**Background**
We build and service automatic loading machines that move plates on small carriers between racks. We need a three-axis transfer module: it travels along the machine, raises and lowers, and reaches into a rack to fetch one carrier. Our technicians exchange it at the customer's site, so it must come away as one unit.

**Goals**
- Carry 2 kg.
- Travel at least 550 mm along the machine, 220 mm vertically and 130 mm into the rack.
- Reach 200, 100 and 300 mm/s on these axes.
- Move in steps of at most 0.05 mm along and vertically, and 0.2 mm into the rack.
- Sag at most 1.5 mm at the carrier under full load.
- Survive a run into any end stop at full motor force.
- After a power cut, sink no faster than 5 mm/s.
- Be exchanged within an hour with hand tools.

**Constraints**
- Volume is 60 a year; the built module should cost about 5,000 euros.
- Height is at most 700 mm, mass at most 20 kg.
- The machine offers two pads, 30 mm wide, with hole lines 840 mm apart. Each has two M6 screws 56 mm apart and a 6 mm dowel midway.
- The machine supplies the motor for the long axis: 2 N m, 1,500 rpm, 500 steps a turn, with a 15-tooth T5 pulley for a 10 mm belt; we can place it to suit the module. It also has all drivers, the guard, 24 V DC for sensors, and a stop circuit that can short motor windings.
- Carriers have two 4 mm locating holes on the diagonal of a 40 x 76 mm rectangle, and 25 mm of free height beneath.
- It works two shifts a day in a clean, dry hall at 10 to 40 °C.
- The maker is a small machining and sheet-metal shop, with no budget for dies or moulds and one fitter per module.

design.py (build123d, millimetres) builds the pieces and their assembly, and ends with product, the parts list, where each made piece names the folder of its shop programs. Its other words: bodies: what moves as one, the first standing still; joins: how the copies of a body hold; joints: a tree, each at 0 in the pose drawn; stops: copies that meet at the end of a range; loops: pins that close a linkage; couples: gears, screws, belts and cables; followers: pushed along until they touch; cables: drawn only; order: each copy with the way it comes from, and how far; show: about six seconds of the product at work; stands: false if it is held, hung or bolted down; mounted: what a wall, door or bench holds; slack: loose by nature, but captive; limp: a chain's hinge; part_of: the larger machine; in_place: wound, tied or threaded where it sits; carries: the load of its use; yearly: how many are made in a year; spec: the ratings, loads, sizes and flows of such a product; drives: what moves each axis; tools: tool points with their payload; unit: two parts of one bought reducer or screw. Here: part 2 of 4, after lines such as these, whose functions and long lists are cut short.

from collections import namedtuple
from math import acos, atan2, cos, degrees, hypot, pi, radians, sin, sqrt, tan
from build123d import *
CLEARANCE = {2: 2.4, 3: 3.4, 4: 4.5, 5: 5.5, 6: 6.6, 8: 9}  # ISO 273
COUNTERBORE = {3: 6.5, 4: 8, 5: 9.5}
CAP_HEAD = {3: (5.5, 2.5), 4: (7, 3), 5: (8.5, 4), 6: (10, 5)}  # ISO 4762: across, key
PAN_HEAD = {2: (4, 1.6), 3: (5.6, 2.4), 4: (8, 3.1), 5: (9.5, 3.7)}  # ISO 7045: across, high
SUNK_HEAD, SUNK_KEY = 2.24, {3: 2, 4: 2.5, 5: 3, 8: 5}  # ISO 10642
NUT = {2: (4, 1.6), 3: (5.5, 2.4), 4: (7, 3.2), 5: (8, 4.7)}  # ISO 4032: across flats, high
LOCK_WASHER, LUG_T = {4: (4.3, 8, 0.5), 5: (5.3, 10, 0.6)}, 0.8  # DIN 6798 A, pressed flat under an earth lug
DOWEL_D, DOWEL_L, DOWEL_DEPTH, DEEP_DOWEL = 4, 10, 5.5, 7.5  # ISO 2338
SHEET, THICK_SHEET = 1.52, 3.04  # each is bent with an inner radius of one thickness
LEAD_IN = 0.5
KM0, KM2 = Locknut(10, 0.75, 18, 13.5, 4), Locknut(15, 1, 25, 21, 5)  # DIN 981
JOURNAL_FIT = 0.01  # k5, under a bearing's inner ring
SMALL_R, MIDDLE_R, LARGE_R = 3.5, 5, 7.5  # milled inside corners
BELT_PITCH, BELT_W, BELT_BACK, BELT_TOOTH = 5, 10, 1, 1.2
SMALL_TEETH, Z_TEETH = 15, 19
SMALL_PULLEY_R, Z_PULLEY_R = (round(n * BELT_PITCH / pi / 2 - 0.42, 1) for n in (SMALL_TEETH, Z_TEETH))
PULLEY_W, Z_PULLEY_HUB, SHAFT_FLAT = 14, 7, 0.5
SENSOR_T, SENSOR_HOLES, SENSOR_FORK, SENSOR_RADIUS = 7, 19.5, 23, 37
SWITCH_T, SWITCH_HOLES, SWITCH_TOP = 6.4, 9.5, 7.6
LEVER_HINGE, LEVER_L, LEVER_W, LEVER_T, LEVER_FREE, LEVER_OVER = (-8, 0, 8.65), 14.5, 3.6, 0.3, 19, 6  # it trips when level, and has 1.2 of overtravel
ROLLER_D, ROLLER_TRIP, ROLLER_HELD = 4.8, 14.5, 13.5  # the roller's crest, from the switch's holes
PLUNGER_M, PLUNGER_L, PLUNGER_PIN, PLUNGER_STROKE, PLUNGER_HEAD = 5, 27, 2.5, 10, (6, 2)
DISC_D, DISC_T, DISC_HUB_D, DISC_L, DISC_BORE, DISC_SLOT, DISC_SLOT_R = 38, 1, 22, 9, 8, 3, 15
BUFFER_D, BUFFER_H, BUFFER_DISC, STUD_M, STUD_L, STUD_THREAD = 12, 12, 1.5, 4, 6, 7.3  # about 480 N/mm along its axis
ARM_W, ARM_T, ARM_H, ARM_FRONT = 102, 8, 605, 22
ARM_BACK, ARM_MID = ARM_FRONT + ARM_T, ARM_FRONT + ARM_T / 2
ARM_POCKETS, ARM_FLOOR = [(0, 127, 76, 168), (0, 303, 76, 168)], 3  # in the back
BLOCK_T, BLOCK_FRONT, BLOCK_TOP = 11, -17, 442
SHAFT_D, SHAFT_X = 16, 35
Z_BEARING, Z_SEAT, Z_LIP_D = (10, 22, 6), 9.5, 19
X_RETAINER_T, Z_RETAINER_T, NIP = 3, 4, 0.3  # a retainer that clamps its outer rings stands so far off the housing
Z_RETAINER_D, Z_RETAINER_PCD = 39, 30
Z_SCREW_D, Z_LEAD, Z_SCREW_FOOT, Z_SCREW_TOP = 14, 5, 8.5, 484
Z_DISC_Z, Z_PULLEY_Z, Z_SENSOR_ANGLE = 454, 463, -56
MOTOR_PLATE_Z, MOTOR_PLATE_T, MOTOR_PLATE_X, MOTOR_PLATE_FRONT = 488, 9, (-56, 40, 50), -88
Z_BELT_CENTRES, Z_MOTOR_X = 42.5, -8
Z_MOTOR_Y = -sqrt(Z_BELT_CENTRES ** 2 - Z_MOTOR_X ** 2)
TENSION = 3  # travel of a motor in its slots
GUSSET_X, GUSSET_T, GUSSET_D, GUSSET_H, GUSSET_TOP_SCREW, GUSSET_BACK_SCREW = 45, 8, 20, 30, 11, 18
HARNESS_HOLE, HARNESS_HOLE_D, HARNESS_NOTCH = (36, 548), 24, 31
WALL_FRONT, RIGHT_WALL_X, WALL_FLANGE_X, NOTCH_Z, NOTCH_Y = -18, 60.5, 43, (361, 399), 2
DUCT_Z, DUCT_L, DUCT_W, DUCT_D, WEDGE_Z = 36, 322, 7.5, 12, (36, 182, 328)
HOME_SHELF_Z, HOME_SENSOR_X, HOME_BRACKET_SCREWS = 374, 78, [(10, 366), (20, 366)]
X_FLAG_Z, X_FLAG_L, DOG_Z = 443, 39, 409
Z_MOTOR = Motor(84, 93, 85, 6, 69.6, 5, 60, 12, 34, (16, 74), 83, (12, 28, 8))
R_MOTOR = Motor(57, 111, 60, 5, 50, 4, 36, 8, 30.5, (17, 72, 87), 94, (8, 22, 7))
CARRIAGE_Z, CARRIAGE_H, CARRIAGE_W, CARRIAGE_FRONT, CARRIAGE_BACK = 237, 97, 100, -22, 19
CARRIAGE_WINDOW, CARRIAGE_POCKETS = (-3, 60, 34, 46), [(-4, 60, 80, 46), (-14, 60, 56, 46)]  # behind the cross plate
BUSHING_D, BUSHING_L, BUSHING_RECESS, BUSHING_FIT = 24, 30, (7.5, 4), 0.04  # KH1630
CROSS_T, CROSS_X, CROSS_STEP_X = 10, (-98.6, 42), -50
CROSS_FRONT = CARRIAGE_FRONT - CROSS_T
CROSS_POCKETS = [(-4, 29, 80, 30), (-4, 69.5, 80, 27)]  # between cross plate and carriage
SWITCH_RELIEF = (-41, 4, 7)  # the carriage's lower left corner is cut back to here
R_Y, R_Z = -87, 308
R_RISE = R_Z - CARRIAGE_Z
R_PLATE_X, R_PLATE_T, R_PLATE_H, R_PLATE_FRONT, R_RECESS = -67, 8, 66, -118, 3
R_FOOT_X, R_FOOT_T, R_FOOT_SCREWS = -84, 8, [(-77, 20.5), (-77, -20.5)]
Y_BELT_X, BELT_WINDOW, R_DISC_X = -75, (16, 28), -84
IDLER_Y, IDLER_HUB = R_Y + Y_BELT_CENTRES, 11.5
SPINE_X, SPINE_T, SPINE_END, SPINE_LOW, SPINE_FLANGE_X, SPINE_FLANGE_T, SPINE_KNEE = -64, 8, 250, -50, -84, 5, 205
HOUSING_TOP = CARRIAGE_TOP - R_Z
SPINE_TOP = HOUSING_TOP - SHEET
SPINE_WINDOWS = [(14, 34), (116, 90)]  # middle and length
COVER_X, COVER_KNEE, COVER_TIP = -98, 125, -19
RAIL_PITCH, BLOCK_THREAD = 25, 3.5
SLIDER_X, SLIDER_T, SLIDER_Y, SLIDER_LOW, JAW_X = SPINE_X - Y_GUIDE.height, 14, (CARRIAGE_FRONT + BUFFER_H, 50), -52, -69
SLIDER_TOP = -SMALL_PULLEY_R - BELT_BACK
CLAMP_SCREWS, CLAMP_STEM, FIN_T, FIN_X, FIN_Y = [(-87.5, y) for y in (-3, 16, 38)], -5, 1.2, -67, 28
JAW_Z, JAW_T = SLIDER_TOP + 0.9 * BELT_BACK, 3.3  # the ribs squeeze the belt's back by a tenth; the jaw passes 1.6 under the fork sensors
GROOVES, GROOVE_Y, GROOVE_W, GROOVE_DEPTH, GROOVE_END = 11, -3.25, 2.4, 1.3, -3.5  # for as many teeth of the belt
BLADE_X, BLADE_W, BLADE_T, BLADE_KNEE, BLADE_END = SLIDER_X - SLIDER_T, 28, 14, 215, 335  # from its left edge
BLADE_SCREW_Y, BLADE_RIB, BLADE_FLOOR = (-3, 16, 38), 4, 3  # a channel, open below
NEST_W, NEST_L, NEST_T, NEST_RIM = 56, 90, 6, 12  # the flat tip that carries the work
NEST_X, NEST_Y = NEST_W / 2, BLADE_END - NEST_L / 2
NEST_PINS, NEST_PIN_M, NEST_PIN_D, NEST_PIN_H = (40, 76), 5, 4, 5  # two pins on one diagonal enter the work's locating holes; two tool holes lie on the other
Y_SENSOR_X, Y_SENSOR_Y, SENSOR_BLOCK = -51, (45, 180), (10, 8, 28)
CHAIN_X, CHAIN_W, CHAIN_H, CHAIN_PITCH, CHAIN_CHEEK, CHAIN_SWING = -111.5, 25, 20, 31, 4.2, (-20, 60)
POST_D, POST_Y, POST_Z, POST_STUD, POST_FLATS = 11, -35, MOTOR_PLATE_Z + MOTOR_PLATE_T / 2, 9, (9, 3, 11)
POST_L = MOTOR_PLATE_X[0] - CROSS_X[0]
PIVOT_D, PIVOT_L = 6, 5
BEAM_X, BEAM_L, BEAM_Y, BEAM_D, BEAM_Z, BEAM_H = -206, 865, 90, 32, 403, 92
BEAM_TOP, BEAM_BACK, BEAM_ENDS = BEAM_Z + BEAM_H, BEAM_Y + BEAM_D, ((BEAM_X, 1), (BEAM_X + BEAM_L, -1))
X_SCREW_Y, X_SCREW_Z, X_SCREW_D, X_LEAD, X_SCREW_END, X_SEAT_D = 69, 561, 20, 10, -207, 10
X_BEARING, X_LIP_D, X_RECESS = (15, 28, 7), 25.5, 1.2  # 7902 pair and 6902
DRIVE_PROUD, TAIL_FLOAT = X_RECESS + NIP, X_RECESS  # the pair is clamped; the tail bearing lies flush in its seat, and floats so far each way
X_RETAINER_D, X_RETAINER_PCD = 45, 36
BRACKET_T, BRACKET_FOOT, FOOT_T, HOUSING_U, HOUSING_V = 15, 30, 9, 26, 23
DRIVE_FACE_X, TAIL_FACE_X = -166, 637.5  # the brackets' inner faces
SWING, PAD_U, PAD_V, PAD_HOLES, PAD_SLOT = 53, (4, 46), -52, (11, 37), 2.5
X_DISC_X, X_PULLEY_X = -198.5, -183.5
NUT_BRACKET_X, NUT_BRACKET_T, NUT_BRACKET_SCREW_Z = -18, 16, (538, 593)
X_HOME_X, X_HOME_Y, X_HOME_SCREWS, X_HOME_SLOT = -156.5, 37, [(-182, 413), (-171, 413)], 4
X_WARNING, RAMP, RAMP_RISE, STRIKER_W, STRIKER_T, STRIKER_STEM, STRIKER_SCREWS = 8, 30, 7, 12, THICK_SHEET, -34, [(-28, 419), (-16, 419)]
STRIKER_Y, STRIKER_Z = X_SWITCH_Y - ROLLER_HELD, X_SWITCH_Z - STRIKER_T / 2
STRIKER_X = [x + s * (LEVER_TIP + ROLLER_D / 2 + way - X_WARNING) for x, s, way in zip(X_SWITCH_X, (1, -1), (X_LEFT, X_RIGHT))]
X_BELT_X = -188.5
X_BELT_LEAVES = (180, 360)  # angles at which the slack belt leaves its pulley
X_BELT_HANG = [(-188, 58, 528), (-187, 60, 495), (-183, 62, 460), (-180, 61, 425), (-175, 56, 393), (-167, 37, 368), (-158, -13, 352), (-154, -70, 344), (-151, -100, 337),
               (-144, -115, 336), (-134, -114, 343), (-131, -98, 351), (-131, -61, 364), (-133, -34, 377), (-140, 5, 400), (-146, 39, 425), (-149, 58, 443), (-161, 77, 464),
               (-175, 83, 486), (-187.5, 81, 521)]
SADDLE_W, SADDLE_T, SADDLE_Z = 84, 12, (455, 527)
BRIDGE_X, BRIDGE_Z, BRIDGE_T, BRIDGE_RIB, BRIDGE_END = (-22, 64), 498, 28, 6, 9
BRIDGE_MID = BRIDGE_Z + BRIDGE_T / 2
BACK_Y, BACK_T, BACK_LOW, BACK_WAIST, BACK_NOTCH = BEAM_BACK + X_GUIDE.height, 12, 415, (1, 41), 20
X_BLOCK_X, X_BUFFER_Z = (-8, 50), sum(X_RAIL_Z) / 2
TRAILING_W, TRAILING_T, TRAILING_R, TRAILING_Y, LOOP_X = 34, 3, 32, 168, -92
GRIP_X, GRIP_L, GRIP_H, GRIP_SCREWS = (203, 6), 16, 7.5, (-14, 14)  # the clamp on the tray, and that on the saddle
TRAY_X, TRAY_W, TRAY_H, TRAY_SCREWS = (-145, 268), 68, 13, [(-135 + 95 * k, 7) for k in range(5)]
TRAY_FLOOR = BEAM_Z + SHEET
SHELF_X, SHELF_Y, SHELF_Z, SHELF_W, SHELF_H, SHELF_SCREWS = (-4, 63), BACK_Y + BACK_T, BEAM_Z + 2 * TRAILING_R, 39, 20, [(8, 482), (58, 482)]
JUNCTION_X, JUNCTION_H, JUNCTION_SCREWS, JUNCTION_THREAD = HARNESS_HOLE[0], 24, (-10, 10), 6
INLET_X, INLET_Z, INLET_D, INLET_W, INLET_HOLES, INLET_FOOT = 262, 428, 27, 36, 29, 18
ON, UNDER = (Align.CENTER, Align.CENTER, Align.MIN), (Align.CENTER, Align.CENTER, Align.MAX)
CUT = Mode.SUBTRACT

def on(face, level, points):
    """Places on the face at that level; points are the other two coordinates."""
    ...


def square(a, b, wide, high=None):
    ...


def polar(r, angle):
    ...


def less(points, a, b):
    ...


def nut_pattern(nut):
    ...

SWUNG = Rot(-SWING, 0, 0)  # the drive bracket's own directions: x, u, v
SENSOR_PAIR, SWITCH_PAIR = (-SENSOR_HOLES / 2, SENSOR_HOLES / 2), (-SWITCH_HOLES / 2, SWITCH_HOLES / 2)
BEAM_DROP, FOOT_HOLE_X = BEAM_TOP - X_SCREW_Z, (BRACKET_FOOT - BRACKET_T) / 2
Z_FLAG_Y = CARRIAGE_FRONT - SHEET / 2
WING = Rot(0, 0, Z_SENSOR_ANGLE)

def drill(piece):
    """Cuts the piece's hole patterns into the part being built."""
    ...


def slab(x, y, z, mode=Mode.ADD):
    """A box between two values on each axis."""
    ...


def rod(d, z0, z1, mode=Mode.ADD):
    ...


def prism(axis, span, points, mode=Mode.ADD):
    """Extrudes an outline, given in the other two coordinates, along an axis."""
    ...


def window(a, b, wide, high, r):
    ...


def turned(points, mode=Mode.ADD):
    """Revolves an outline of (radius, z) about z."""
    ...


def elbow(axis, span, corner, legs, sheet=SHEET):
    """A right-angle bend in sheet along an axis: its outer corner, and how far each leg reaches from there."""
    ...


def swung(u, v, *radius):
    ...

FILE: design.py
def make_drive_bracket(drilled=True):
    front, back, pad_top, heel = BEAM_Y - X_SCREW_Y, BEAM_BACK - X_SCREW_Y, PAD_V + FOOT_T, swung(HOUSING_U, HOUSING_V)
    with BuildPart() as bracket:
        prism("X", (-BRACKET_T, 0), [swung(2 - HOUSING_U, -HOUSING_V), swung(-HOUSING_U, 2 - HOUSING_V), swung(-HOUSING_U, HOUSING_V), heel,
                                     (back, BEAM_DROP + FOOT_T), (back, BEAM_DROP), (front, BEAM_DROP), (front, -36, LARGE_R),  # leg to the beam
                                     swung(HOUSING_U, -HOUSING_V, LARGE_R), swung(PAD_U[1], pad_top), swung(PAD_U[1], PAD_V), swung(PAD_U[0], PAD_V),
                                     swung(PAD_U[0], -HOUSING_V, LARGE_R)])  # round inside corner
        prism("X", (0, BRACKET_FOOT - BRACKET_T), [swung(PAD_U[0], PAD_V), swung(PAD_U[1], PAD_V), swung(PAD_U[1], pad_top), swung(PAD_U[0], pad_top)])
        slab((0, BRACKET_FOOT - BRACKET_T), (front, back), (BEAM_DROP, BEAM_DROP + FOOT_T))  # foot on the beam
        if drilled:
            drill("Drive bracket")
            with BuildSketch(Plane(SWUNG).offset(PAD_V)):
                with Locations(*[(FOOT_HOLE_X, u) for u in PAD_HOLES]):
                    SlotCenterToCenter(PAD_SLOT, CLEARANCE[6], rotation=90)
            extrude(amount=FOOT_T, mode=CUT)
    return bracket.part


def make_tail_bracket(drilled=True):
    front, back = BEAM_Y - X_SCREW_Y, BEAM_BACK - X_SCREW_Y
    with BuildPart() as bracket:
        prism("X", (0, BRACKET_T), [(2 - HOUSING_U, -HOUSING_V), (-HOUSING_U, 2 - HOUSING_V), (-HOUSING_U, HOUSING_V), (HOUSING_U, HOUSING_V), (back, -4),
                                    (back, BEAM_DROP), (front, BEAM_DROP), (front, -HOUSING_V, LARGE_R)])
        slab((BRACKET_T - BRACKET_FOOT, 0), (front, back), (BEAM_DROP, BEAM_DROP + FOOT_T))
        if drilled:
            drill("Tail bracket")
    return bracket.part


def retainer_profile(d, thick, hole, bearing, recess):
    return [(bearing / 2 + 0.35, 0), (d / 2, 0), (d / 2, thick - 0.3), (d / 2 - 0.3, thick), (hole / 2, thick), (hole / 2, recess),
            (bearing / 2 + 0.05, recess), (bearing / 2 + 0.05, 0.3)]


X_RETAINER = retainer_profile(X_RETAINER_D, X_RETAINER_T, X_LIP_D, X_BEARING[1], X_RECESS)
Z_RETAINER = retainer_profile(Z_RETAINER_D, Z_RETAINER_T, Z_LIP_D, Z_BEARING[1], 2 * Z_BEARING[2] - Z_SEAT - NIP)


def make_x_retainer(drilled=True):
    with BuildPart() as retainer:
        turned(X_RETAINER)
        if drilled:
            drill("X retainer")
    return retainer.part


def make_z_retainer(drilled=True):
    with BuildPart() as retainer:
        turned(Z_RETAINER)
        slab((-Z_RETAINER_D, Z_RETAINER_D), (-Z_RETAINER_D, BLOCK_FRONT), (0, Z_RETAINER_T), CUT)
        if drilled:
            drill("Z retainer")
    return retainer.part


def make_nut_bracket(drilled=True):
    front, low, high = ARM_BACK - X_SCREW_Y, -31, 40
    with BuildPart() as bracket:
        prism("X", (-NUT_BRACKET_T / 2, NUT_BRACKET_T / 2), [(front, low), (23, low, 8), (23, 27, 8), (-18, high), (front, high)])
        if drilled:
            drill("Nut bracket")
    return bracket.part


def make_saddle_front(drilled=True):
    with BuildPart() as plate:
        slab((-SADDLE_W / 2, SADDLE_W / 2), (0, SADDLE_T), [z - BRIDGE_MID for z in SADDLE_Z])
        prism("Y", (0, SADDLE_T), window(0, -35, 44, 32, LARGE_R), CUT)
        if drilled:
            drill("Saddle front")
    return plate.part


def make_saddle_bridge(drilled=True):  # two deep ribs between two end bars
    (left, right), front, span = BRIDGE_X, ARM_BACK + SADDLE_T - BACK_Y, (-BRIDGE_T / 2, BRIDGE_T / 2)
    near, far = front + BRIDGE_END, -BRIDGE_END
    with BuildPart() as bridge:
        prism("Z", span, [(left, front), (SADDLE_W / 2, front), (SADDLE_W / 2, near, LARGE_R), (right, far), (right, 0), (left, 0)])
        prism("Z", span, [(left + BRIDGE_RIB, near, LARGE_R), (SADDLE_W / 2 - BRIDGE_RIB, near, LARGE_R), (right - BRIDGE_RIB, far, LARGE_R), (left + BRIDGE_RIB, far, LARGE_R)], CUT)
        if drilled:
            drill("Saddle bridge")
    return bridge.part


def make_saddle_back(drilled=True):  # a notch in each side takes a buffer
    wide = BRIDGE_X[1] - BRIDGE_X[0]
    with BuildPart() as plate:
        slab(BRIDGE_X, (0, BACK_T), (BACK_LOW - BRIDGE_MID, BRIDGE_T / 2))
        for x, s in zip(BACK_WAIST, (-1, 1)):
            prism("Y", (0, BACK_T), window(x + s * wide / 2, X_BUFFER_Z - BRIDGE_MID, wide, BACK_NOTCH, SMALL_R), CUT)
        prism("Y", (0, BACK_T), window(sum(BRIDGE_X) / 2, BACK_LOW - BRIDGE_MID, 30, 48, LARGE_R), CUT)
        if drilled:
            drill("Saddle back")
    return plate.part


# ---- Arm
def make_arm_plate(drilled=True):
    with BuildPart() as plate:
        slab((-ARM_W / 2, ARM_W / 2), (0, ARM_T), (0, ARM_H))
        for pocket in ARM_POCKETS:
            prism("Y", (ARM_FLOOR, ARM_T), window(*pocket, LARGE_R), CUT)
        if drilled:
            drill("Arm plate")
    return plate.part


def make_end_block(drilled=True):
    with BuildPart() as block:
        slab((-ARM_W / 2, ARM_W / 2), (BLOCK_FRONT, ARM_FRONT), (0, BLOCK_T))
        if drilled:
            drill("End block")
    return block.part


def motor_slots(motor, angle):
    """Slots for a motor's pilot and screws, in which its belt is tensioned."""
    with BuildSketch() as slots:
        SlotCenterToCenter(TENSION, motor.pilot + 0.2, rotation=angle)
        with Locations(*square(0, 0, motor.holes)):
            SlotCenterToCenter(TENSION, CLEARANCE[motor.m], rotation=angle)
    return slots.sketch


def make_motor_plate(drilled=True):
    left, right, wing = MOTOR_PLATE_X
    with BuildPart() as plate:
        prism("Z", (0, MOTOR_PLATE_T), [(left, MOTOR_PLATE_FRONT), (right, MOTOR_PLATE_FRONT), (right, -10, LARGE_R), (wing, 0), (wing, ARM_FRONT), (left, ARM_FRONT)])
        extrude(Pos(Z_MOTOR_X, Z_MOTOR_Y) * motor_slots(Z_MOTOR, 90), MOTOR_PLATE_T, mode=CUT)
        if drilled:
            drill("Motor plate")
    return plate.part


def make_gusset(drilled=True):
    with BuildPart() as gusset:
        prism("X", (-GUSSET_T / 2, GUSSET_T / 2), [(0, 0), (-GUSSET_D, 0), (-GUSSET_D, -12), (-6, -GUSSET_H), (0, -GUSSET_H)])
        if drilled:
            drill("Gusset")
    return gusset.part


POST = [(0, -POST_STUD), (1.9, -POST_STUD), (2.5, 0.6 - POST_STUD), (2.5, -2), (1.9, -2), (1.9, 0), (POST_D / 2 - 0.3, 0), (POST_D / 2, 0.3),
        (POST_D / 2, POST_L - 0.3), (POST_D / 2 - 0.3, POST_L), (0, POST_L)]


def make_chain_post(drilled=True):
    across, low, high = POST_FLATS
    with BuildPart() as post:
        turned(POST)
        for s in (-1, 1):  # spanner flats
            slab((s * across / 2, s * POST_D), (-POST_D, POST_D), (low, high), CUT)
        if drilled:
            drill("Chain post")
    return post.part


DISC = [(DISC_BORE / 2 + 0.3, 0), (DISC_D / 2, 0), (DISC_D / 2, DISC_T), (DISC_HUB_D / 2, DISC_T, 0.4), (DISC_HUB_D / 2, DISC_L - 0.3), (DISC_HUB_D / 2 - 0.3, DISC_L),
        (DISC_BORE / 2 + 0.3, DISC_L), (DISC_BORE / 2, DISC_L - 0.3), (DISC_BORE / 2, 0.3)]


def make_index_disc(drilled=True):
    with BuildPart() as disc:
        turned(DISC)
        with BuildSketch():  # index slot
            with Locations((0, DISC_D / 2)):
                SlotCenterToCenter(DISC_D - 2 * DISC_SLOT_R, DISC_SLOT, rotation=90)
        extrude(amount=DISC_T, mode=CUT)
        if drilled:
            drill("Index disc")
    return disc.part


# ---- Carriage and Y slide
def make_carriage(drilled=True):
    half = CARRIAGE_W / 2
    with BuildPart() as carriage:
        slab((-half, half), (CARRIAGE_FRONT, CARRIAGE_BACK), (0, CARRIAGE_H))
        prism("Y", (CARRIAGE_FRONT, CARRIAGE_BACK), window(*CARRIAGE_WINDOW, LARGE_R), CUT)
        prism("Y", (CARRIAGE_FRONT, CARRIAGE_FRONT + 7), window(*CARRIAGE_POCKETS[0], LARGE_R), CUT)
        prism("Y", (CARRIAGE_BACK - 4, CARRIAGE_BACK), window(*CARRIAGE_POCKETS[1], LARGE_R), CUT)
        if drilled:
            drill("Carriage")
            x, y, z = SWITCH_RELIEF
            prism("Z", (0, z), [(-half, CARRIAGE_FRONT), (x, CARRIAGE_FRONT), (x, y, MIDDLE_R), (-half, y)], CUT)
    return carriage.part


def make_cross_plate(drilled=True):
    (left, right), step = CROSS_X, R_RISE + SPINE_LOW
    with BuildPart() as plate:
        prism("Y", (0, CROSS_T), [(right, 0), (right, CARRIAGE_H), (left, CARRIAGE_H), (left, step), (CROSS_STEP_X, step, LARGE_R), (CROSS_STEP_X, 0)])
        prism("Y", (0, CROSS_T), window(Y_BELT_X, R_RISE, *BELT_WINDOW, SMALL_R), CUT)
        for pocket in CROSS_POCKETS:
            prism("Y", (CROSS_T / 2, CROSS_T), window(*pocket, LARGE_R), CUT)
        if drilled:
            drill("Cross plate")
    return plate.part


def make_r_motor_plate(drilled=True):
    front, back, half, seat = R_PLATE_FRONT - R_Y, CROSS_FRONT - R_Y, R_PLATE_H / 2, R_MOTOR.flange / 2 + 0.25
    with BuildPart() as plate:
        slab((0, R_PLATE_T), (front, back), (-half, half))
        for s in (-1, 1):
            slab((R_FOOT_X - R_PLATE_X, 0), (back - R_FOOT_T, back), (s * BELT_WINDOW[1] / 2, s * half))
        prism("X", (R_PLATE_T - R_RECESS, R_PLATE_T), [(front, -seat), (seat + TENSION, -seat, SMALL_R), (seat + TENSION, seat, SMALL_R), (front, seat)], CUT)
        extrude(Plane.YZ * motor_slots(R_MOTOR, 0), R_PLATE_T, mode=CUT)
        if drilled:
            drill("R motor plate")
    return plate.part


def make_spine(drilled=True):  # under the cover
    under = SPINE_TOP - SPINE_FLANGE_T
    with BuildPart() as spine:
        prism("X", (0, SPINE_T), [(CARRIAGE_FRONT, SPINE_LOW), (SPINE_KNEE, SPINE_LOW), (SPINE_END, COVER_TIP), (SPINE_END, SPINE_TOP), (CARRIAGE_FRONT, SPINE_TOP)])
        prism("X", (SPINE_FLANGE_X - SPINE_X, 0), [(CARRIAGE_FRONT, SPINE_TOP), (CARRIAGE_FRONT, under), (SPINE_END - 4, under, 5), (SPINE_END - 4, COVER_TIP),
                                                   (SPINE_END, COVER_TIP), (SPINE_END, SPINE_TOP)])
        for y in Y_SENSOR_Y:
            prism("X", (0, SPINE_T), window(y - 1, 0, 11, 20, SMALL_R), CUT)
        for y, long in SPINE_WINDOWS:
            prism("X", (0, SPINE_T), window(y, -4, long, 30, LARGE_R), CUT)
        if drilled:
            drill("Spine")
    return spine.part


def make_slider(drilled=True):
    with BuildPart() as slider:
        slab((-SLIDER_T, 0), SLIDER_Y, (SLIDER_LOW, SLIDER_TOP))
        slab((0, JAW_X - SLIDER_X), SLIDER_Y, (SLIDER_TOP - 4.5, SLIDER_TOP))
        if drilled:
            drill("Slider")
    return slider.part


def make_belt_clamp(drilled=True):
    with BuildPart() as clamp:
        slab((-SLIDER_T, CLAMP_STEM), SLIDER_Y, (SLIDER_TOP, FIN_T / 2))
        slab((CLAMP_STEM, JAW_X - SLIDER_X), SLIDER_Y, (JAW_Z, JAW_Z + JAW_T))
        slab((CLAMP_STEM, FIN_X - SLIDER_X), (FIN_Y, SLIDER_Y[1]), (-FIN_T / 2, FIN_T / 2))  # flag for the two fork sensors
        if drilled:
            drill("Belt clamp")
            with BuildSketch(Plane.XY.offset(JAW_Z)):
                with Locations(*[(JAW_X - SLIDER_X, GROOVE_Y + BELT_PITCH * k) for k in range(GROOVES)]):
                    SlotCenterToCenter(2 * (JAW_X - SLIDER_X - GROOVE_END), GROOVE_W)
            extrude(amount=GROOVE_DEPTH, mode=CUT)
    return clamp.part


def make_blade(drilled=True):
    root, heel = SLIDER_Y[1], BLADE_END - NEST_L
    with BuildPart() as blade:
        prism("Z", (-BLADE_T, 0), [(0, SLIDER_Y[0], 2), (BLADE_W, SLIDER_Y[0], 2), (BLADE_W, BLADE_KNEE, LARGE_R), (NEST_W, heel, 5), (NEST_W, BLADE_END, 5), (0, BLADE_END, 5)])
        slab((0, NEST_W), (heel - NEST_RIM, BLADE_END), (-BLADE_T, -NEST_T), CUT)
        prism("Z", (-BLADE_T, -BLADE_FLOOR), window(BLADE_W / 2, (root + BLADE_KNEE) / 2, BLADE_W - 2 * BLADE_RIB, BLADE_KNEE - root, LARGE_R), CUT)
        prism("Z", (-NEST_T, 0), window(NEST_X, NEST_Y, NEST_W - 2 * NEST_RIM, NEST_L - 2 * NEST_RIM, LARGE_R), CUT)
        if drilled:
            drill("Blade")
    return blade.part


def make_sensor_block(drilled=True):
    wide, deep, high = SENSOR_BLOCK
    with BuildPart() as block:
        slab((-wide / 2, wide / 2), (0, deep), (-high / 2, high / 2))
        if drilled:
            drill("Sensor block")
    return block.part


# ---- Sheet metal
def make_left_wall(drilled=True):
    with BuildPart() as wall:
        slab((0, SHEET), (WALL_FRONT, ARM_BACK), (0, BLOCK_TOP))
        if drilled:
            drill("Left wall")
    return wall.part


def make_right_wall(drilled=True):
    back = ARM_BACK + SHEET
    with BuildPart() as wall:
        elbow("Z", (0, ARM_H), (SHEET, back), (WALL_FLANGE_X - RIGHT_WALL_X - SHEET, WALL_FRONT - back))
        prism("X", (0, SHEET), [(WALL_FRONT, NOTCH_Z[0]), (NOTCH_Y, NOTCH_Z[0], 1), (NOTCH_Y, NOTCH_Z[1], 1), (WALL_FRONT, NOTCH_Z[1])], CUT)
        prism("Y", (ARM_BACK, back), window(HARNESS_HOLE[0] - RIGHT_WALL_X, HARNESS_HOLE[1], HARNESS_NOTCH, HARNESS_NOTCH, SMALL_R), CUT)  # clears the grommet
        if drilled:
            drill("Right wall")
    return wall.part


def make_housing_cover(drilled=True):
    wide = SPINE_X + SPINE_T - COVER_X
    with BuildPart() as cover:
        elbow("Y", (CARRIAGE_FRONT + 0.5, SPINE_END), (0, HOUSING_TOP), (wide, SPINE_LOW - HOUSING_TOP))
        prism("X", (0, SHEET), [(COVER_KNEE, SPINE_LOW), (SPINE_END, SPINE_LOW), (SPINE_END, COVER_TIP)], CUT)
        prism("Z", (SPINE_TOP, HOUSING_TOP), [(wide, 186), (SPINE_FLANGE_X - COVER_X, 186, 1), (SPINE_FLANGE_X - COVER_X, 195, 1), (wide, 195)], CUT)
        if drilled:
            drill("Housing cover")
    return cover.part


def make_switch_plate(drilled=True):
    with BuildPart() as plate:
        prism("Y", (-SHEET, 0), window(-17, -1.5, 55, 17, 1))
        if drilled:
            drill("Switch plate")
    return plate.part


def make_z_flag(drilled=True):
    left, right, tip = CROSS_X[1] + 0.5, CARRIAGE_W / 2 + 1, HOME_SENSOR_X - SENSOR_FORK + 7
    with BuildPart() as flag:
        prism("Y", (-SHEET, 0), [(left, 73), (right, 73), (right, 81, 1), (tip, 81), (tip, CARRIAGE_H), (left, CARRIAGE_H)])
        if drilled:
            drill("Z flag")
    return flag.part


def make_z_home_bracket(drilled=True):
    x = HOME_SENSOR_X - RIGHT_WALL_X - SHEET
    with BuildPart() as bracket:
        elbow("Y", (5, 25), (0, SHEET), (9, -15))
        prism("Z", (0, SHEET), [(9, 25), (9, 5), (x - 5, -5), (x - 5, Z_FLAG_Y - 14), (x + 5, Z_FLAG_Y - 14), (x + 5, 0)])
        if drilled:
            drill("Z home bracket")
    return bracket.part


def wing(along, across):
    return tuple((WING * Pos(along, across)).position)[:2]


def make_z_index_bracket(drilled=True):
    low, back, front, end = BLOCK_TOP - BLOCK_T - Z_DISC_Z, -SENSOR_T / 2, -SENSOR_T / 2 - SHEET, SENSOR_RADIUS + 5
    nx, ny = wing(0, 1)
    with BuildPart() as bracket:
        prism("Z", (low, low + BLOCK_T), [(-21, BLOCK_FRONT), ((back - ny * BLOCK_FRONT) / nx, BLOCK_FRONT, 2 * SHEET), wing(end, back), wing(end, front),
                                          ((front - ny * (BLOCK_FRONT - SHEET)) / nx, BLOCK_FRONT - SHEET, SHEET), (-21, BLOCK_FRONT - SHEET)])
        with Locations(WING):
            slab((end - 10, end), (front, back), (low + BLOCK_T, 14))
        if drilled:
            drill("Z index bracket")
    return bracket.part


def make_x_index_bracket(drilled=True):
    web, seat, outer = -BRACKET_T, -SENSOR_T / 2 - SHEET, -SENSOR_RADIUS - 5
    with BuildPart() as bracket:
        elbow("Z", (2, 14), (web - SHEET, -HOUSING_U), (5, outer + HOUSING_U))
        slab((web + 3, -1), (-HOUSING_U - SHEET, -HOUSING_U), (-16, HOUSING_V - 1))
        elbow("Y", (outer, outer + 11), (web, seat), (X_DISC_X - DRIVE_FACE_X - 14 - web, 2 - seat))
        if drilled:
            drill("X index bracket")
    return bracket.part


def make_r_index_bracket(drilled=True):
    span, seat, foot = (-SENSOR_RADIUS - 8, -SENSOR_RADIUS + 3.6), SENSOR_T / 2, CROSS_FRONT - R_Y
    with BuildPart() as bracket:
        elbow("Z", span, (THICK_SHEET, seat), (R_DISC_X - R_PLATE_X - 17, (foot - seat) / 2), THICK_SHEET)
        elbow("Z", span, (0, foot), (28, (seat - foot) / 2), THICK_SHEET)
        if drilled:
            drill("R index bracket")
    return bracket.part


def make_x_home_bracket(drilled=True):
    y, z = X_HOME_Y - BEAM_Y, X_FLAG_Z + SHEET / 2 - BEAM_Z
    with BuildPart() as bracket:
        elbow("Z", (3, 17), (0, 0), (-35, -8), THICK_SHEET)
        prism("X", (-THICK_SHEET, 0), [(-8, 3), (-8, 17), (y + 5, z - 6, 3), (y + 5, z + 14), (y - 5, z + 14), (y - 5, z - 18), (-20, 3)])
        if drilled:
            drill("X home bracket")
            (left, level), (right, _) = less(X_HOME_SCREWS, X_HOME_X, BEAM_Z)
            with BuildSketch(Plane.XZ):
                with Locations(((left - X_HOME_SLOT + right) / 2, level)):
                    SlotCenterToCenter(right - left + X_HOME_SLOT, CLEARANCE[3])
            extrude(amount=THICK_SHEET, mode=CUT)
    return bracket.part


def make_x_flag(drilled=True):
    with BuildPart() as flag:
        elbow("Y", (4, ARM_BACK), (SHEET, 0), (-9, 24))
        slab((-X_FLAG_L, SHEET - 9), (4, X_HOME_Y - SENSOR_FORK + 7), (0, SHEET))
        if drilled:
            drill("X flag")
    return flag.part


def make_interlock_dog(drilled=True):  # works a switch of the host; its tab is kept short to pass the housing
    with BuildPart() as dog:
        elbow("Y", (18, ARM_BACK), (0, 0), (-13, 30))
        elbow("X", (-13, -5), (ARM_BACK + 6, SHEET), (-6, -12))
        if drilled:
            drill("Interlock dog")
    return dog.part


def make_x_striker(drilled=True):  # the cam for the limit switches under the beam
    (left, right), crest, ramp = STRIKER_X, STRIKER_Y - ARM_BACK, RAMP_RISE / tan(radians(RAMP))
    with BuildPart() as striker:
        elbow("X", (STRIKER_STEM, right + ramp), (0, 0), (STRIKER_W, 26), STRIKER_T)
        prism("Z", (0, STRIKER_T), [(STRIKER_STEM, STRIKER_W), (right + ramp, STRIKER_W), (right + ramp, crest - RAMP_RISE), (right, crest, 2), (left, crest, 2),
                                    (left - ramp, crest - RAMP_RISE, 1), (left - ramp, crest - STRIKER_W, 1), (STRIKER_STEM, crest - STRIKER_W, MIDDLE_R)])
        if drilled:
            drill("X striker")
    return striker.part


def make_inlet_bracket(drilled=True):
    half = INLET_W / 2 + 0.5
    with BuildPart() as bracket:
        elbow("Y", (-half, half), (SHEET, 0), (-INLET_FOOT - 7, INLET_Z - TRAY_FLOOR + half))
        if drilled:
            drill("Inlet bracket")
    return bracket.part


def make_cable_tray(drilled=True):  # the trailing cable rolls in it
    with BuildPart() as tray:
        elbow("X", TRAY_X, (0, 0), (TRAY_W / 2, TRAY_H))
        elbow("X", TRAY_X, (TRAY_W, 0), (-TRAY_W / 2, TRAY_H))
        if drilled:
            drill("Cable tray")
    return tray.part


def make_cable_shelf(drilled=True):  # carries the trailing cable's moving end
    with BuildPart() as shelf:
        elbow("X", SHELF_X, (0, 0), (SHELF_W, SHELF_H))
        if drilled:
            drill("Cable shelf")
    return shelf.part


# ---- Bought: fasteners
def hex_socket(key, top, depth):
    with BuildSketch(Plane.XY.offset(top)) as socket:
        RegularPolygon(key / 2, 6, major_radius=False)
    extrude(socket.sketch, -depth, mode=CUT)


def cross_recess(m, top, depth):
    for axis in "XY":
        prism(axis, (-0.12 * m, 0.12 * m), [(-m / 2, top), (-m / 6, top - depth), (m / 6, top - depth), (m / 2, top)], CUT)


def shank(m, length):
    return [(m / 2, 0.12 * m - length), (0.38 * m, -length), (0, -length)]


def make_screw(name):
    standard, size = name.split()
    m, length = map(int, size[1:].split("x"))
    with BuildPart() as screw:
        if standard == "ISO4762":
            across, key = CAP_HEAD[m]
            turned([(0, m), (0.45 * across, m), (across / 2, 0.9 * m), (across / 2, 0), (m / 2, 0), *shank(m, length)])
            hex_socket(key, m, 0.55 * m)
        elif standard == "ISO10642":
            turned([(0, 0), (SUNK_HEAD * m / 2, 0), (m / 2, (1 - SUNK_HEAD) * m / 2), *shank(m, length)])
            hex_socket(SUNK_KEY[m], 0, 0.44 * m)
        elif standard == "ISO7046":
            turned([(0, 0), (m, 0), (m, m - SUNK_HEAD * m / 2), (m / 2, (1 - SUNK_HEAD) * m / 2), *shank(m, length)])
            cross_recess(m, 0, 0.5 * m)
        elif standard == "ISO4026":
            turned([(0, 0), (m / 2, 0), *shank(m, length)])
            hex_socket(m / 2, 0, 0.39 * length)
        else:
            across, high = PAN_HEAD[m]
            turned([(0, high), (across / 2, high, 0.55 * high), (across / 2, 0), (m / 2, 0), *shank(m, length)])
            cross_recess(m, high, 0.65 * high)
    return screw.part


def make_nut(m):
    flats, high = NUT[m]
    with BuildPart() as nut:
        with BuildSketch():
            RegularPolygon(flats / 2, 6, major_radius=False)
        extrude(amount=high)
        turned([(m / 2, 0), (0.48 * flats, 0), (0.6 * flats, 0.07 * flats), (0.6 * flats, high - 0.07 * flats), (0.48 * flats, high), (m / 2, high)], Mode.INTERSECT)
    return nut.part


def make_dowel():
    with BuildPart() as dowel:
        rod(DOWEL_D, 0, DOWEL_L)
        chamfer(dowel.edges().filter_by(GeomType.CIRCLE), 0.4)
    return dowel.part


def make_spacer(bore, outside, long):
    with BuildPart() as spacer:
        rod(outside, 0, long)
        rod(bore + 0.05, 0, long, CUT)
    return spacer.part

def make_nest_pin():  # screwed in from below against its head
    (across, key), r, tip = CAP_HEAD[NEST_PIN_M], NEST_PIN_D / 2, -NEST_T - NEST_PIN_H
    with BuildPart() as pin:
        turned([(0, NEST_PIN_M), (across / 2, NEST_PIN_M, 0.5), (across / 2, 0), (NEST_PIN_M / 2, 0), (NEST_PIN_M / 2, 0.5 - NEST_T), (r, -NEST_T), (r, tip + NEST_PIN_H / 2), (0.7, tip), (0, tip)])
        hex_socket(key, NEST_PIN_M, 0.55 * NEST_PIN_M)
    return pin.part


def make_pivot_screw():
    with BuildPart() as screw:
        turned([(0, PIVOT_L + 3), (4.5, PIVOT_L + 3), (4.5, PIVOT_L), (PIVOT_D / 2, PIVOT_L), (PIVOT_D / 2, 0), (2.5, 0), *shank(5, 8)])
        hex_socket(3, PIVOT_L + 3, 2.2)
    return screw.part


# ---- Bought: bearings, screws and guides
def make_inner_ring(bore, outside, wide):
    with BuildPart() as ring:
        rod(bore + 0.32 * (outside - bore), 0, wide)
        rod(bore, 0, wide, CUT)
    return ring.part


def make_outer_ring(bore, outside, wide):
    """With its balls and shields."""
    inner, land, r = (bore + 0.32 * (outside - bore)) / 2 + 0.02, (outside - 0.32 * (outside - bore)) / 2, outside / 2
    with BuildPart() as ring:
        turned([(inner, 0.3), (land, 0.3), (land, 0), (r - 0.3, 0), (r, 0.3), (r, wide - 0.3), (r - 0.3, wide), (land, wide), (land, wide - 0.3), (inner, wide - 0.3)])
    return ring.part


def make_locknut(size):
    m, _, d, nose, high = size
    with BuildPart() as nut:
        turned([(m / 2, 0), (nose / 2, 0), (d / 2, 1.2), (d / 2, high), (m / 2, high)])
        with PolarLocations(d / 2, 4, 45):
            Box(3.8, high - 1, high, align=ON, mode=CUT)
    return nut.part


def ball_track(d, lead, groove, depth, length):
    """A rod from z = 0 with a right-handed ball groove."""
    with BuildPart() as turn:
        with BuildLine():
            Helix(lead, lead, d / 2)
        with BuildSketch(Plane.XZ):
            with Locations((d / 2 + groove / 2 - depth, 0)):
                Circle(groove / 2)
        sweep(is_frenet=True)
    with BuildPart() as track:
        Cylinder(d / 2, length, align=ON, rotation=(0, 0, 90))
        with Locations(*[(0, 0, lead * k) for k in range(-1, int(length / lead) + 2)]):
            add(turn.part, mode=CUT)
    return track.part


def flat(d, z0, z1):
    slab((-d, d), (-d, SHAFT_FLAT - d / 2), (z0, z1), CUT)


X_SHOULDER = DRIVE_FACE_X + DRIVE_PROUD
Z_SHOULDER = BLOCK_T - Z_SEAT + 2 * Z_BEARING[2]


def make_x_screw():
    length, journal = TAIL_FACE_X - X_SHOULDER, X_PULLEY_X - X_SHOULDER
    with BuildPart() as screw:
        add(ball_track(X_SCREW_D, X_LEAD, 6.6, 2, length))
        rod(X_BEARING[0] + JOURNAL_FIT, 1 - 2 * X_BEARING[2], 0)
        rod(KM2.m, journal, 1 - 2 * X_BEARING[2])
        rod(X_SEAT_D, journal - PULLEY_W - 0.5, journal)
        flat(X_SEAT_D, journal - PULLEY_W - 0.5, journal - 1)
        rod(DISC_BORE - 0.02, X_SCREW_END - X_SHOULDER, journal - PULLEY_W - 0.5)
        flat(DISC_BORE, X_SCREW_END - X_SHOULDER, journal - PULLEY_W - 1.5)
        rod(X_BEARING[0] + JOURNAL_FIT, length, length + X_BEARING[2] + 2)
    return screw.part


def make_z_screw():
    start = Z_SCREW_FOOT
    length, seat = BLOCK_TOP - Z_SHOULDER - start, Z_DISC_Z + DISC_T / 2 - DISC_L - start
    with BuildPart() as screw:
        add(ball_track(Z_SCREW_D, Z_LEAD, 3.4, 1.2, length))
        rod(Z_BEARING[0] + JOURNAL_FIT, -Z_BEARING[2] - 1.5, 0)
        rod(Z_BEARING[0] + JOURNAL_FIT, length, length + 2 * Z_BEARING[2] - 1)
        rod(KM0.m, length + 2 * Z_BEARING[2] - 1, seat)
        rod(DISC_BORE - 0.02, seat, Z_SCREW_TOP - start)
        flat(DISC_BORE, seat + 1, Z_SCREW_TOP - start)
    return screw.part


def make_ball_nut(nut):
    """The flange lies under z = 0, the body above; a wiper recess at each end."""
    with BuildPart() as part:
        with BuildSketch():
            Circle(nut.flange / 2)
            Rectangle(nut.flange, nut.flats, mode=Mode.INTERSECT)
            with Locations(*nut_pattern(nut)):
                Circle(CLEARANCE[nut.m] / 2, mode=CUT)
        extrude(amount=-nut.flange_t)
        turned([(0, 0), (nut.d / 2 - 0.02, 0), (nut.d / 2 - 0.02, nut.length - 1), (nut.d / 2 - 1, nut.length), (0, nut.length)])
        rod(nut.bore + 0.1, -nut.flange_t, nut.length, CUT)
        rod(nut.bore + 6, nut.length - 1, nut.length, CUT)
        rod(nut.bore + 6, -nut.flange_t, 1 - nut.flange_t, CUT)
        if nut.sink:
            with Locations(*nut_pattern(nut)):
                rod(COUNTERBORE[nut.m], -nut.flange_t, nut.sink - nut.flange_t, CUT)
    return part.part


def make_guide_shaft():
    with BuildPart() as shaft:
        rod(SHAFT_D - 0.02, 0, BLOCK_TOP)  # g6
        chamfer(shaft.edges().filter_by(GeomType.CIRCLE), LEAD_IN)
        rod(5, BLOCK_TOP - 10, BLOCK_TOP, CUT)
        z = BLOCK_TOP - 55  # a ring mark above the bushings' stroke; their raceway is unbroken
        turned([(SHAFT_D / 2 - 0.2, z - 0.4), (SHAFT_D / 2, z - 0.4), (SHAFT_D / 2, z + 0.4), (SHAFT_D / 2 - 0.2, z + 0.4)], CUT)
    return shaft.part


def make_bushing():
    with BuildPart() as bushing:
        rod(BUSHING_D + BUSHING_FIT, 0, BUSHING_L)
        chamfer(bushing.edges().filter_by(GeomType.CIRCLE), 0.8)
        rod(SHAFT_D + 0.02, 0, BUSHING_L, CUT)
    return bushing.part


def rail_section(guide, play=0):
    half, top = guide.w / 2 + play, guide.h + play
    side = [(half, 0), (half, guide.h - 4), (half - 1, guide.h - 3), (half - 1, guide.h - 2.4), (half, guide.h - 1.4), (half, top)]
    return side + [(-y, z) for y, z in side[::-1]]


def make_rail(guide, length, holes):
    with BuildPart() as rail:
        prism("X", (-length / 2, length / 2), rail_section(guide))
        with Locations(*[(x, 0, guide.h) for x in holes]):
            CounterBoreHole(1.75, 3, guide.cbore)
    return rail.part


def make_rail_block(guide):
    half = guide.block_l / 2
    with BuildPart() as block:
        slab((6.5 - half, half - 6.5), (-guide.block_w / 2, guide.block_w / 2), (3, guide.height))
        slab((-half, half), (0.3 - guide.block_w / 2, guide.block_w / 2 - 0.3), (3, guide.height - 0.4))
        prism("X", (-half, half), rail_section(guide, 0.03), CUT)
        with Locations(*square(0, 0, guide.along, guide.across)):
            rod(3, guide.height - BLOCK_THREAD, guide.height, CUT)
    return block.part


def make_buffer():
    with BuildPart() as buffer:
        turned([(0, BUFFER_DISC), (BUFFER_D / 2, BUFFER_DISC), (BUFFER_D / 2, BUFFER_H, 1), (0, BUFFER_H)])
    return buffer.part


def make_buffer_stud():
    with BuildPart() as stud:
        turned([(0, BUFFER_DISC), (BUFFER_D / 2, BUFFER_DISC), (BUFFER_D / 2, 0), (STUD_M / 2, 0), *shank(STUD_M, STUD_L)])
    return stud.part


def make_buffer_post(length):
    with BuildPart() as post:
        with BuildSketch():
            RegularPolygon(STUD_M, 6, major_radius=False)
        extrude(amount=length)
        turned([(0, 0), (STUD_M / 2, 0), *shank(STUD_M, STUD_L)])
        rod(STUD_M, length - STUD_THREAD, length, CUT)
    return post.part


def make_plunger_body():
    with BuildPart() as body:
        turned([(0, 0), (PLUNGER_M / 2, 0), *shank(PLUNGER_M, PLUNGER_L)])
        rod(PLUNGER_PIN + 0.1, 2 - PLUNGER_L, 0, CUT)
    return body.part


def make_plunger_pin():
    across, high = PLUNGER_HEAD
    with BuildPart() as pin:
        rod(PLUNGER_PIN, -6, PLUNGER_STROKE)
        rod(across, PLUNGER_STROKE, PLUNGER_STROKE + high)
    return pin.part


# ---- Bought: pulleys and belts
def toothed_rim(teeth, r, z0, z1):
    with BuildSketch(Plane.XY.offset(z0)) as rim:
        Circle(r)
        with PolarLocations(r, teeth, -90):
            Polygon((-1.25, -0.9), (0.2, -1.57), (0.2, 1.57), (-1.25, 0.9), align=None, mode=CUT)
    extrude(rim.sketch, z1 - z0)


def set_screw_hole(z):
    with Locations(*on("-Y", 0, [(0, z)])):
        rod(4, 0, 20, CUT)


def make_small_pulley(bore):
    with BuildPart() as pulley:
        toothed_rim(SMALL_TEETH, SMALL_PULLEY_R, 0, PULLEY_W)
        rod(bore, 0, PULLEY_W, CUT)
        set_screw_hole(PULLEY_W / 2)
    return pulley.part


def make_z_pulley(bore):
    top = Z_PULLEY_HUB + PULLEY_W
    with BuildPart() as pulley:
        rod(22, 0, Z_PULLEY_HUB)
        toothed_rim(Z_TEETH, Z_PULLEY_R, Z_PULLEY_HUB, top)
        rod(36, Z_PULLEY_HUB, Z_PULLEY_HUB + 1)
        rod(36, top - 1, top)
        rod(bore, 0, top, CUT)
        set_screw_hole(Z_PULLEY_HUB / 2)
    return pulley.part


def make_idler_wheel():
    with BuildPart() as wheel:
        toothed_rim(SMALL_TEETH, SMALL_PULLEY_R, -6.5, 6.5)
        for s in (-1, 1):
            rod(28, s * 5.5, s * 6.5)
        rod(9.04, -6.5, 6.5, CUT)
    return wheel.part


def make_idler_hub():
    with BuildPart() as hub:
        rod(9, Y_BELT_X - SPINE_X, IDLER_HUB)
        rod(12, Y_BELT_X - SPINE_X, -6.9)
        rod(12, 6.9, IDLER_HUB)
        rod(5.1, Y_BELT_X - SPINE_X, IDLER_HUB, CUT)
    return hub.part


TOOTH = [(-1.3, 0.1), (-0.85, -BELT_TOOTH), (0.85, -BELT_TOOTH), (1.3, 0.1)]


def make_belt(centres, r):
    """Round two equal pulleys, at the origin and on +x; the teeth in mesh are left out."""
    with BuildPart() as belt:
        with BuildSketch():
            with Locations((centres / 2, 0)):
                SlotCenterToCenter(centres, 2 * (r + BELT_BACK))
                SlotCenterToCenter(centres, 2 * r, mode=CUT)
            with Locations(*[Pos(centres / 2, 0) * Rot(0, 0, turn) * Pos(BELT_PITCH * (k + 0.75) - centres / 2, r) for turn in (0, 180) for k in range(int(centres / BELT_PITCH))]):
                Polygon(*TOOTH, align=None)
        extrude(amount=BELT_W / 2, both=True)
    return belt.part


def make_x_belt():
    """Slack, as it hangs on its pulley until the host's motor takes it."""
    r, (first, last) = SMALL_PULLEY_R + BELT_BACK / 2, X_BELT_LEAVES
    ends = [Vector(0, *polar(r, a)) for a in (first, last)]
    ways = [Vector(0, *polar(1, a + 90)) for a in (first, last)]
    path = Edge.make_spline([ends[0], *(Vector(p) - Vector(X_BELT_X, X_SCREW_Y, X_SCREW_Z) for p in X_BELT_HANG), ends[1]], ways)
    count, sections = round(path.length / BELT_PITCH), []
    stations = [(k + part, rise) for k in range(2, count - 2) for part, rise in ((0.24, 0), (0.33, BELT_TOOTH), (0.67, BELT_TOOTH), (0.76, 0))]
    for station, rise in [(0, 0), (1, 0), *stations, (count - 1, 0), (count, 0)]:
        way = path % (station / count)
        plane = Plane(path @ (station / count), Vector(1, 0, 0) - way * way.X, way)
        sections.append(plane * Pos(0, -rise / 2) * Wire.make_rect(BELT_W, BELT_BACK + rise))
    with BuildPart() as belt:
        add(Solid.make_loft(sections, ruled=True), clean=False)
        revolve(Face(sections[-1]), Axis.X, first + 360 - last, clean=False)
    return belt.part


# ---- Bought: five-phase motors. The mounting face is z = 0 and the shaft points to -z.
def stack(motor):
    return motor.seams[0] + 4, motor.seams[1] - 4


def motor_bearings(motor):
    low, high = stack(motor)
    return low - 8 - motor.bearing[2], high + 8


def make_motor_case(motor):
    r, (low, high) = motor.d / 2, stack(motor)
    with BuildPart() as case:
        with BuildSketch():
            RectangleRounded(motor.flange, motor.flange, 5)
            with Locations(*square(0, 0, motor.holes)):
                Circle(CLEARANCE[motor.m] / 2, mode=CUT)
        extrude(amount=motor.flange_t)
        seams = [p for z in motor.seams for p in ((r, z - 0.3), (r - 0.3, z), (r, z + 0.3))]
        turned([(0, -2), (motor.pilot / 2, -2), (motor.pilot / 2, 1), (r, 1), *seams, (r, motor.length, 1.5), (r - 3, motor.length), (r - 3, motor.length - 0.6), (0, motor.length - 0.6)])
        with Locations(*square(0, 0, motor.holes)):  # flutes that let a driver reach the flange screws
            flute = motor.holes / sqrt(2) - r + 1.2
            turned([(0, motor.flange_t), (flute, motor.flange_t), (flute, low + 6), (flute - 2, low + 16), (0, low + 16)], CUT)
        rod(0.86 * motor.d, low - 8, high + 8, CUT)
        with BuildSketch(Plane.XY.offset(low)):  # ten poles
            with PolarLocations(0.7 * r, 10):
                Rectangle(0.4 * r, 0.14 * r)
            with PolarLocations(0.55 * r, 10):
                Rectangle(0.1 * r, 0.28 * r)
            Circle(0.54 * r + 0.15, mode=CUT)
        extrude(amount=high - low)
        rod(motor.shaft + 0.5, -2, high + 17, CUT)
        for z in motor_bearings(motor):
            rod(motor.bearing[1], z, z + motor.bearing[2], CUT)
        slab((-6.5, 6.5), (-r, 1.5 - r), (motor.outlet - 9, motor.outlet + 9), CUT)
    return case.part


def make_motor_winding(motor):
    r, (low, high) = motor.d / 2, stack(motor)
    with BuildPart() as winding:
        with PolarLocations(0.71 * r, 10):
            slab((-0.1 * r, 0.1 * r), (-0.17 * r, 0.17 * r), (low - 5, high + 5))
            slab((-0.1 * r, 0.1 * r), (-0.07 * r, 0.07 * r), (low, high), CUT)
        turned([(0.68 * r, high + 4), (0.76 * r, high + 4), (0.76 * r, high + 7), (0.68 * r, high + 7)])
    return winding.part


def make_motor_rotor(motor):
    r, (low, high) = 0.27 * motor.d, stack(motor)
    middle = (low + high) / 2
    with BuildPart() as rotor:
        rod(motor.shaft - 0.02, -motor.out, high + 15)
        flat(motor.shaft, -motor.out, -5)
        rod(motor.shaft + 4, low - 7.95, high + 7.95)
        rod(1.6 * r, middle - 2, middle + 2)  # magnet between two cups of 50 teeth, half a tooth apart
        for z, turn in ((low, 0), (middle + 2, 3.6)):
            with BuildSketch(Plane.XY.offset(z)):
                Circle(r)
                with PolarLocations(r, 50, turn):
                    Rectangle(0.08 * r, 0.07 * r, mode=CUT)
            extrude(amount=middle - 2 - low)
    return rotor.part


def make_motor_bearing(motor):
    bore, outside, wide = motor.bearing
    with BuildPart() as bearing:
        rod(outside, 0, wide)
        rod(bore, 0, wide, CUT)
        for z in (0, wide - 0.3):
            turned([(bore / 2 + 2, z), (outside / 2 - 2, z), (outside / 2 - 2, z + 0.3), (bore / 2 + 2, z + 0.3)], CUT)
    return bearing.part


def make_motor_lid(motor):
    with BuildPart() as lid:
        rod(motor.d - 6, motor.length - 0.6, motor.length)
    return lid.part


def make_motor_grommet():
    with BuildPart() as grommet:
        prism("Z", (0, 4.5), window(0, 0, 13, 18, 2.5))
        fillet(grommet.edges().group_by(Axis.Z)[-1], 1)
        rod(7, 1, 4.5, CUT)
    return grommet.part


# ---- Bought: sensors, switches and wiring
def make_fork_sensor():
    """Its holes lie on the x axis, and the fork points to +z."""
    half = SENSOR_T / 2
    with BuildPart() as sensor:
        prism("Y", (-half, half), window(0, 0, 26, 9, 2))
        slab((-6.7, 6.7), (-half, half), (-7, SENSOR_FORK))
        slab((-1.8, 1.8), (-half, half), (SENSOR_FORK - 9, SENSOR_FORK), CUT)
        with Locations(*on("+Y", 0, [(x, 0) for x in SENSOR_PAIR])):
            rod(3.2, -half, half, CUT)
        with GridLocations(2.54, 0, 3, 1):
            slab((-0.4, 0.4), (-0.2, 0.2), (-13, -7))
    return sensor.part


def make_sensor_plug():
    with BuildPart() as plug:
        slab((-5.5, 5.5), (-2.9, 2.9), (-16, -7))
        slab((-2, 2), (2, 2.9), (-16, -10), CUT)
        with GridLocations(2.54, 0, 3, 1):
            slab((-0.4, 0.4), (-0.2, 0.2), (-13.5, -7), CUT)
    return plug.part


def make_switch_body():
    """Its holes lie on the x axis, and the lever is on the +z side."""
    half, (x, _, z) = SWITCH_T / 2, LEVER_HINGE
    with BuildPart() as switch:
        prism("Y", (-half, half), [(-9.9, -2.9, 1), (9.9, -2.9, 1), (9.9, SWITCH_TOP, 1), (x + 1, SWITCH_TOP), (x + 1, z + 0.6), (-9.9, z + 0.6, 1)])
        slab((-9.9, 9.9), (-LEVER_W / 2 - 0.1, LEVER_W / 2 + 0.1), (SWITCH_TOP - 0.62, z + 1), CUT)
        with Locations(*on("+Y", 0, [(x, 0) for x in SWITCH_PAIR])):
            rod(2.35, -half, half, CUT)
        with GridLocations(8, 0, 3, 1):
            slab((-0.25, 0.25), (-1, 1), (-6.4, -2.9))
    return switch.part


def make_switch_lever(roller=False):
    """Hinged on the y axis, and level as it trips."""
    axle = ROLLER_TRIP - ROLLER_D / 2 - LEVER_HINGE[2]
    with BuildPart() as lever:
        slab((0, LEVER_L), (-LEVER_W / 2, LEVER_W / 2), (-LEVER_T / 2, LEVER_T / 2))
        Cylinder(0.5, LEVER_W + 0.16, rotation=(90, 0, 0))
        if roller:
            for s in (-1, 1):
                slab((LEVER_L - 2, LEVER_L + 1), (s * (LEVER_W / 2 - LEVER_T), s * LEVER_W / 2), (0, axle + 1))
            with Locations((LEVER_L, 0, axle)):
                Cylinder(ROLLER_D / 2, LEVER_W - LEVER_T, rotation=(90, 0, 0))
    return lever.part


def make_chain_link(end=None):
    """Hangs from the pivot at its origin. The "top" and "bottom" links end in a cheek for a pivot screw, with a hole for the key opposite."""
    half, r, inside = CHAIN_W / 2, CHAIN_H / 2, CHAIN_W / 2 - CHAIN_CHEEK
    lap = half - 2
    upper, lower = on("+X", 0, [(0, 0), (0, -CHAIN_PITCH)])
    with BuildPart() as link:
        with BuildSketch(Plane.YZ):
            with Locations((0, -CHAIN_PITCH / 2)):
                SlotCenterToCenter(CHAIN_PITCH, CHAIN_H, rotation=90)
        extrude(amount=half, both=True)
        if end != "top":
            with Locations(upper):
                rod(CHAIN_H + 0.6, -lap, lap, CUT)
                rod(5.2, -half, half, CUT)
            with Locations(*[Rot(-a, 0, 0) for a in CHAIN_SWING]):
                slab((-lap, lap), (-r, r), (0, CHAIN_H), CUT)
        if end != "bottom":
            for s in (-1, 1):
                with Locations(*[Pos(0, 0, -CHAIN_PITCH) * Rot(a, 0, 0) for a in CHAIN_SWING]):
                    slab((s * (lap - 0.2), s * half), (-r, r), (-CHAIN_H, 0), CUT)
                with Locations(lower):
                    rod(CHAIN_H + 0.6, s * (lap - 0.2), s * half, CUT)
                    rod(5, 0, s * half)
        if end:
            with Locations(upper if end == "top" else lower):
                rod(PIVOT_D + 0.2, 0, half, CUT)
                rod(9.6, -half, 0, CUT)
        slab((-inside, inside), (-r, r), (-CHAIN_PITCH - r, r), CUT)
        with Locations((0, 0, -CHAIN_PITCH / 2)):
            for s in (-1, 1):
                slab((-inside, inside), (s * (r - 2), s * r), (-4.5, 4.5))
            for z in (-2, 2):  # latch and hinge line of the opening bar
                slab((3.5, 8), (-r, 1 - r), (z - 0.5, z + 0.5), CUT)
            slab((5.5, 6.5), (-r, 1 - r), (-2, 2), CUT)
            slab((-7.5, -7), (-r, 0.5 - r), (-4.5, 4.5), CUT)
    return link.part


def make_duct():
    with BuildPart() as duct:
        slab((-DUCT_W, 0), (-DUCT_D, 0), (0, DUCT_L))
        slab((-4, -0.8), (-DUCT_D, -1), (0, DUCT_L), CUT)
        slab((1 - DUCT_W, -0.8), (4 - DUCT_D, -1), (0, DUCT_L), CUT)
    return duct.part


def make_duct_wedge():
    with BuildPart() as wedge:
        slab((-4, -0.8), (-DUCT_D, 4 - DUCT_D), (0, 30))
    return wedge.part


def make_harness_grommet():
    r, catch = HARNESS_HOLE_D / 2, ARM_T + 0.1
    with BuildPart() as grommet:
        turned([(r - 1.5, -1.5), (r + 1.5, -1.5), (r + 1.5, 0), (r, 0), (r, catch), (r + 0.4, catch), (r - 0.2, ARM_T + 2), (r - 1.5, ARM_T + 2, 1)])
        with PolarLocations(r, 4):  # slits between its barbed tongues
            slab((-2, 1), (-0.4, 0.4), (1, ARM_T + 2), CUT)
    return grommet.part


def make_earth_lug(m):
    with BuildPart() as lug:
        rod(m + 4.5, 0, LUG_T)
        slab((0, 9), (-2, 2), (0, LUG_T))
        with Locations(*on("+X", 0, [(0, 2.8)])):
            rod(5.5, 7, 17)
            rod(2.6, 10, 17, CUT)
        rod(m + 0.3, 0, LUG_T, CUT)
    return lug.part


def make_motor_plug():
    with BuildPart() as plug:
        prism("Z", (-16, 0), window(0, 0, 14, 10, 1))
        prism("Z", (0, 8), [(-5.5, -3.5), (5.5, -3.5), (5.5, 2), (4, 3.5), (-5.5, 3.5)])  # keyed nose
        slab((-3, 3), (5, 7), (-9, -1))
    return plug.part


def make_motor_socket():
    with BuildPart() as socket:
        prism("Z", (0, 17), window(0, 0, 14, 10, 1))
        prism("Z", (0, 6), window(0, 0, 19, 13, 1))
        slab((-3, 3), (5, 8), (0, 10))
        prism("Z", (0, 8), [(-5.5, -3.5), (5.5, -3.5), (5.5, 2), (4, 3.5), (-5.5, 3.5)], CUT)
    return socket.part


def make_junction():
    with BuildPart() as junction:
        prism("Z", (0, JUNCTION_H), window(0, 0, 32, 30, 2))
        with Locations(*[(x, 0) for x in JUNCTION_SCREWS]):
            rod(3, 0, JUNCTION_THREAD, CUT)
    return junction.part


def make_trailing_clamp():  # the carrier spines end at its screws, and the cores pass between them
    with BuildPart() as clamp:
        prism("Z", (0, GRIP_H), window(0, 0, GRIP_L, TRAILING_W, 1))
        slab((-GRIP_L, GRIP_L), (GRIP_SCREWS[0] + 2.5, GRIP_SCREWS[1] - 2.5), (0, 1.9 * TRAILING_T), CUT)
        with Locations(*[(0, y) for y in GRIP_SCREWS]):
            rod(CLEARANCE[3], 0, GRIP_H, CUT)
    return clamp.part


def make_inlet():
    with BuildPart() as inlet:
        prism("Z", (0, 3), window(0, 0, INLET_W, INLET_W, 3))
        rod(INLET_D, -16, 12)
        rod(INLET_D - 4, -16, -6, CUT)
        slab((-1, 1), (INLET_D / 2 - 3.5, INLET_D / 2 - 1), (-16, -6))  # key
        with Locations(*square(0, 0, INLET_HOLES)):
            rod(3.4, 0, 3, CUT)
    return inlet.part


def make_tie(d, wide, base=0, tail=0):
    with BuildPart() as tie:
        rod(d + 2, -wide / 2, wide / 2)
        slab((d / 2, d / 2 + wide + 0.5), (-0.8 * wide, 0.8 * wide), (-0.8 * wide, 0.8 * wide))
        rod(d, -wide, wide, CUT)
        if tail:
            slab((d / 2 + 1, d / 2 + 2), (-tail, 0), (-wide / 2, wide / 2))
        if base:  # adhesive base
            slab((-base, -d / 2 - 0.3), (-1.5, 1.5), (-wide / 2, wide / 2))
            prism("X", (-base, 1 - base), window(0, 0, 19, 19, 1))
    return tie.part


# ---- Where the pieces stand
def facing(origin, z, y):
    """A place by the directions of its own z and y."""
    return Plane(origin, Vector(y).cross(Vector(z)), z).location
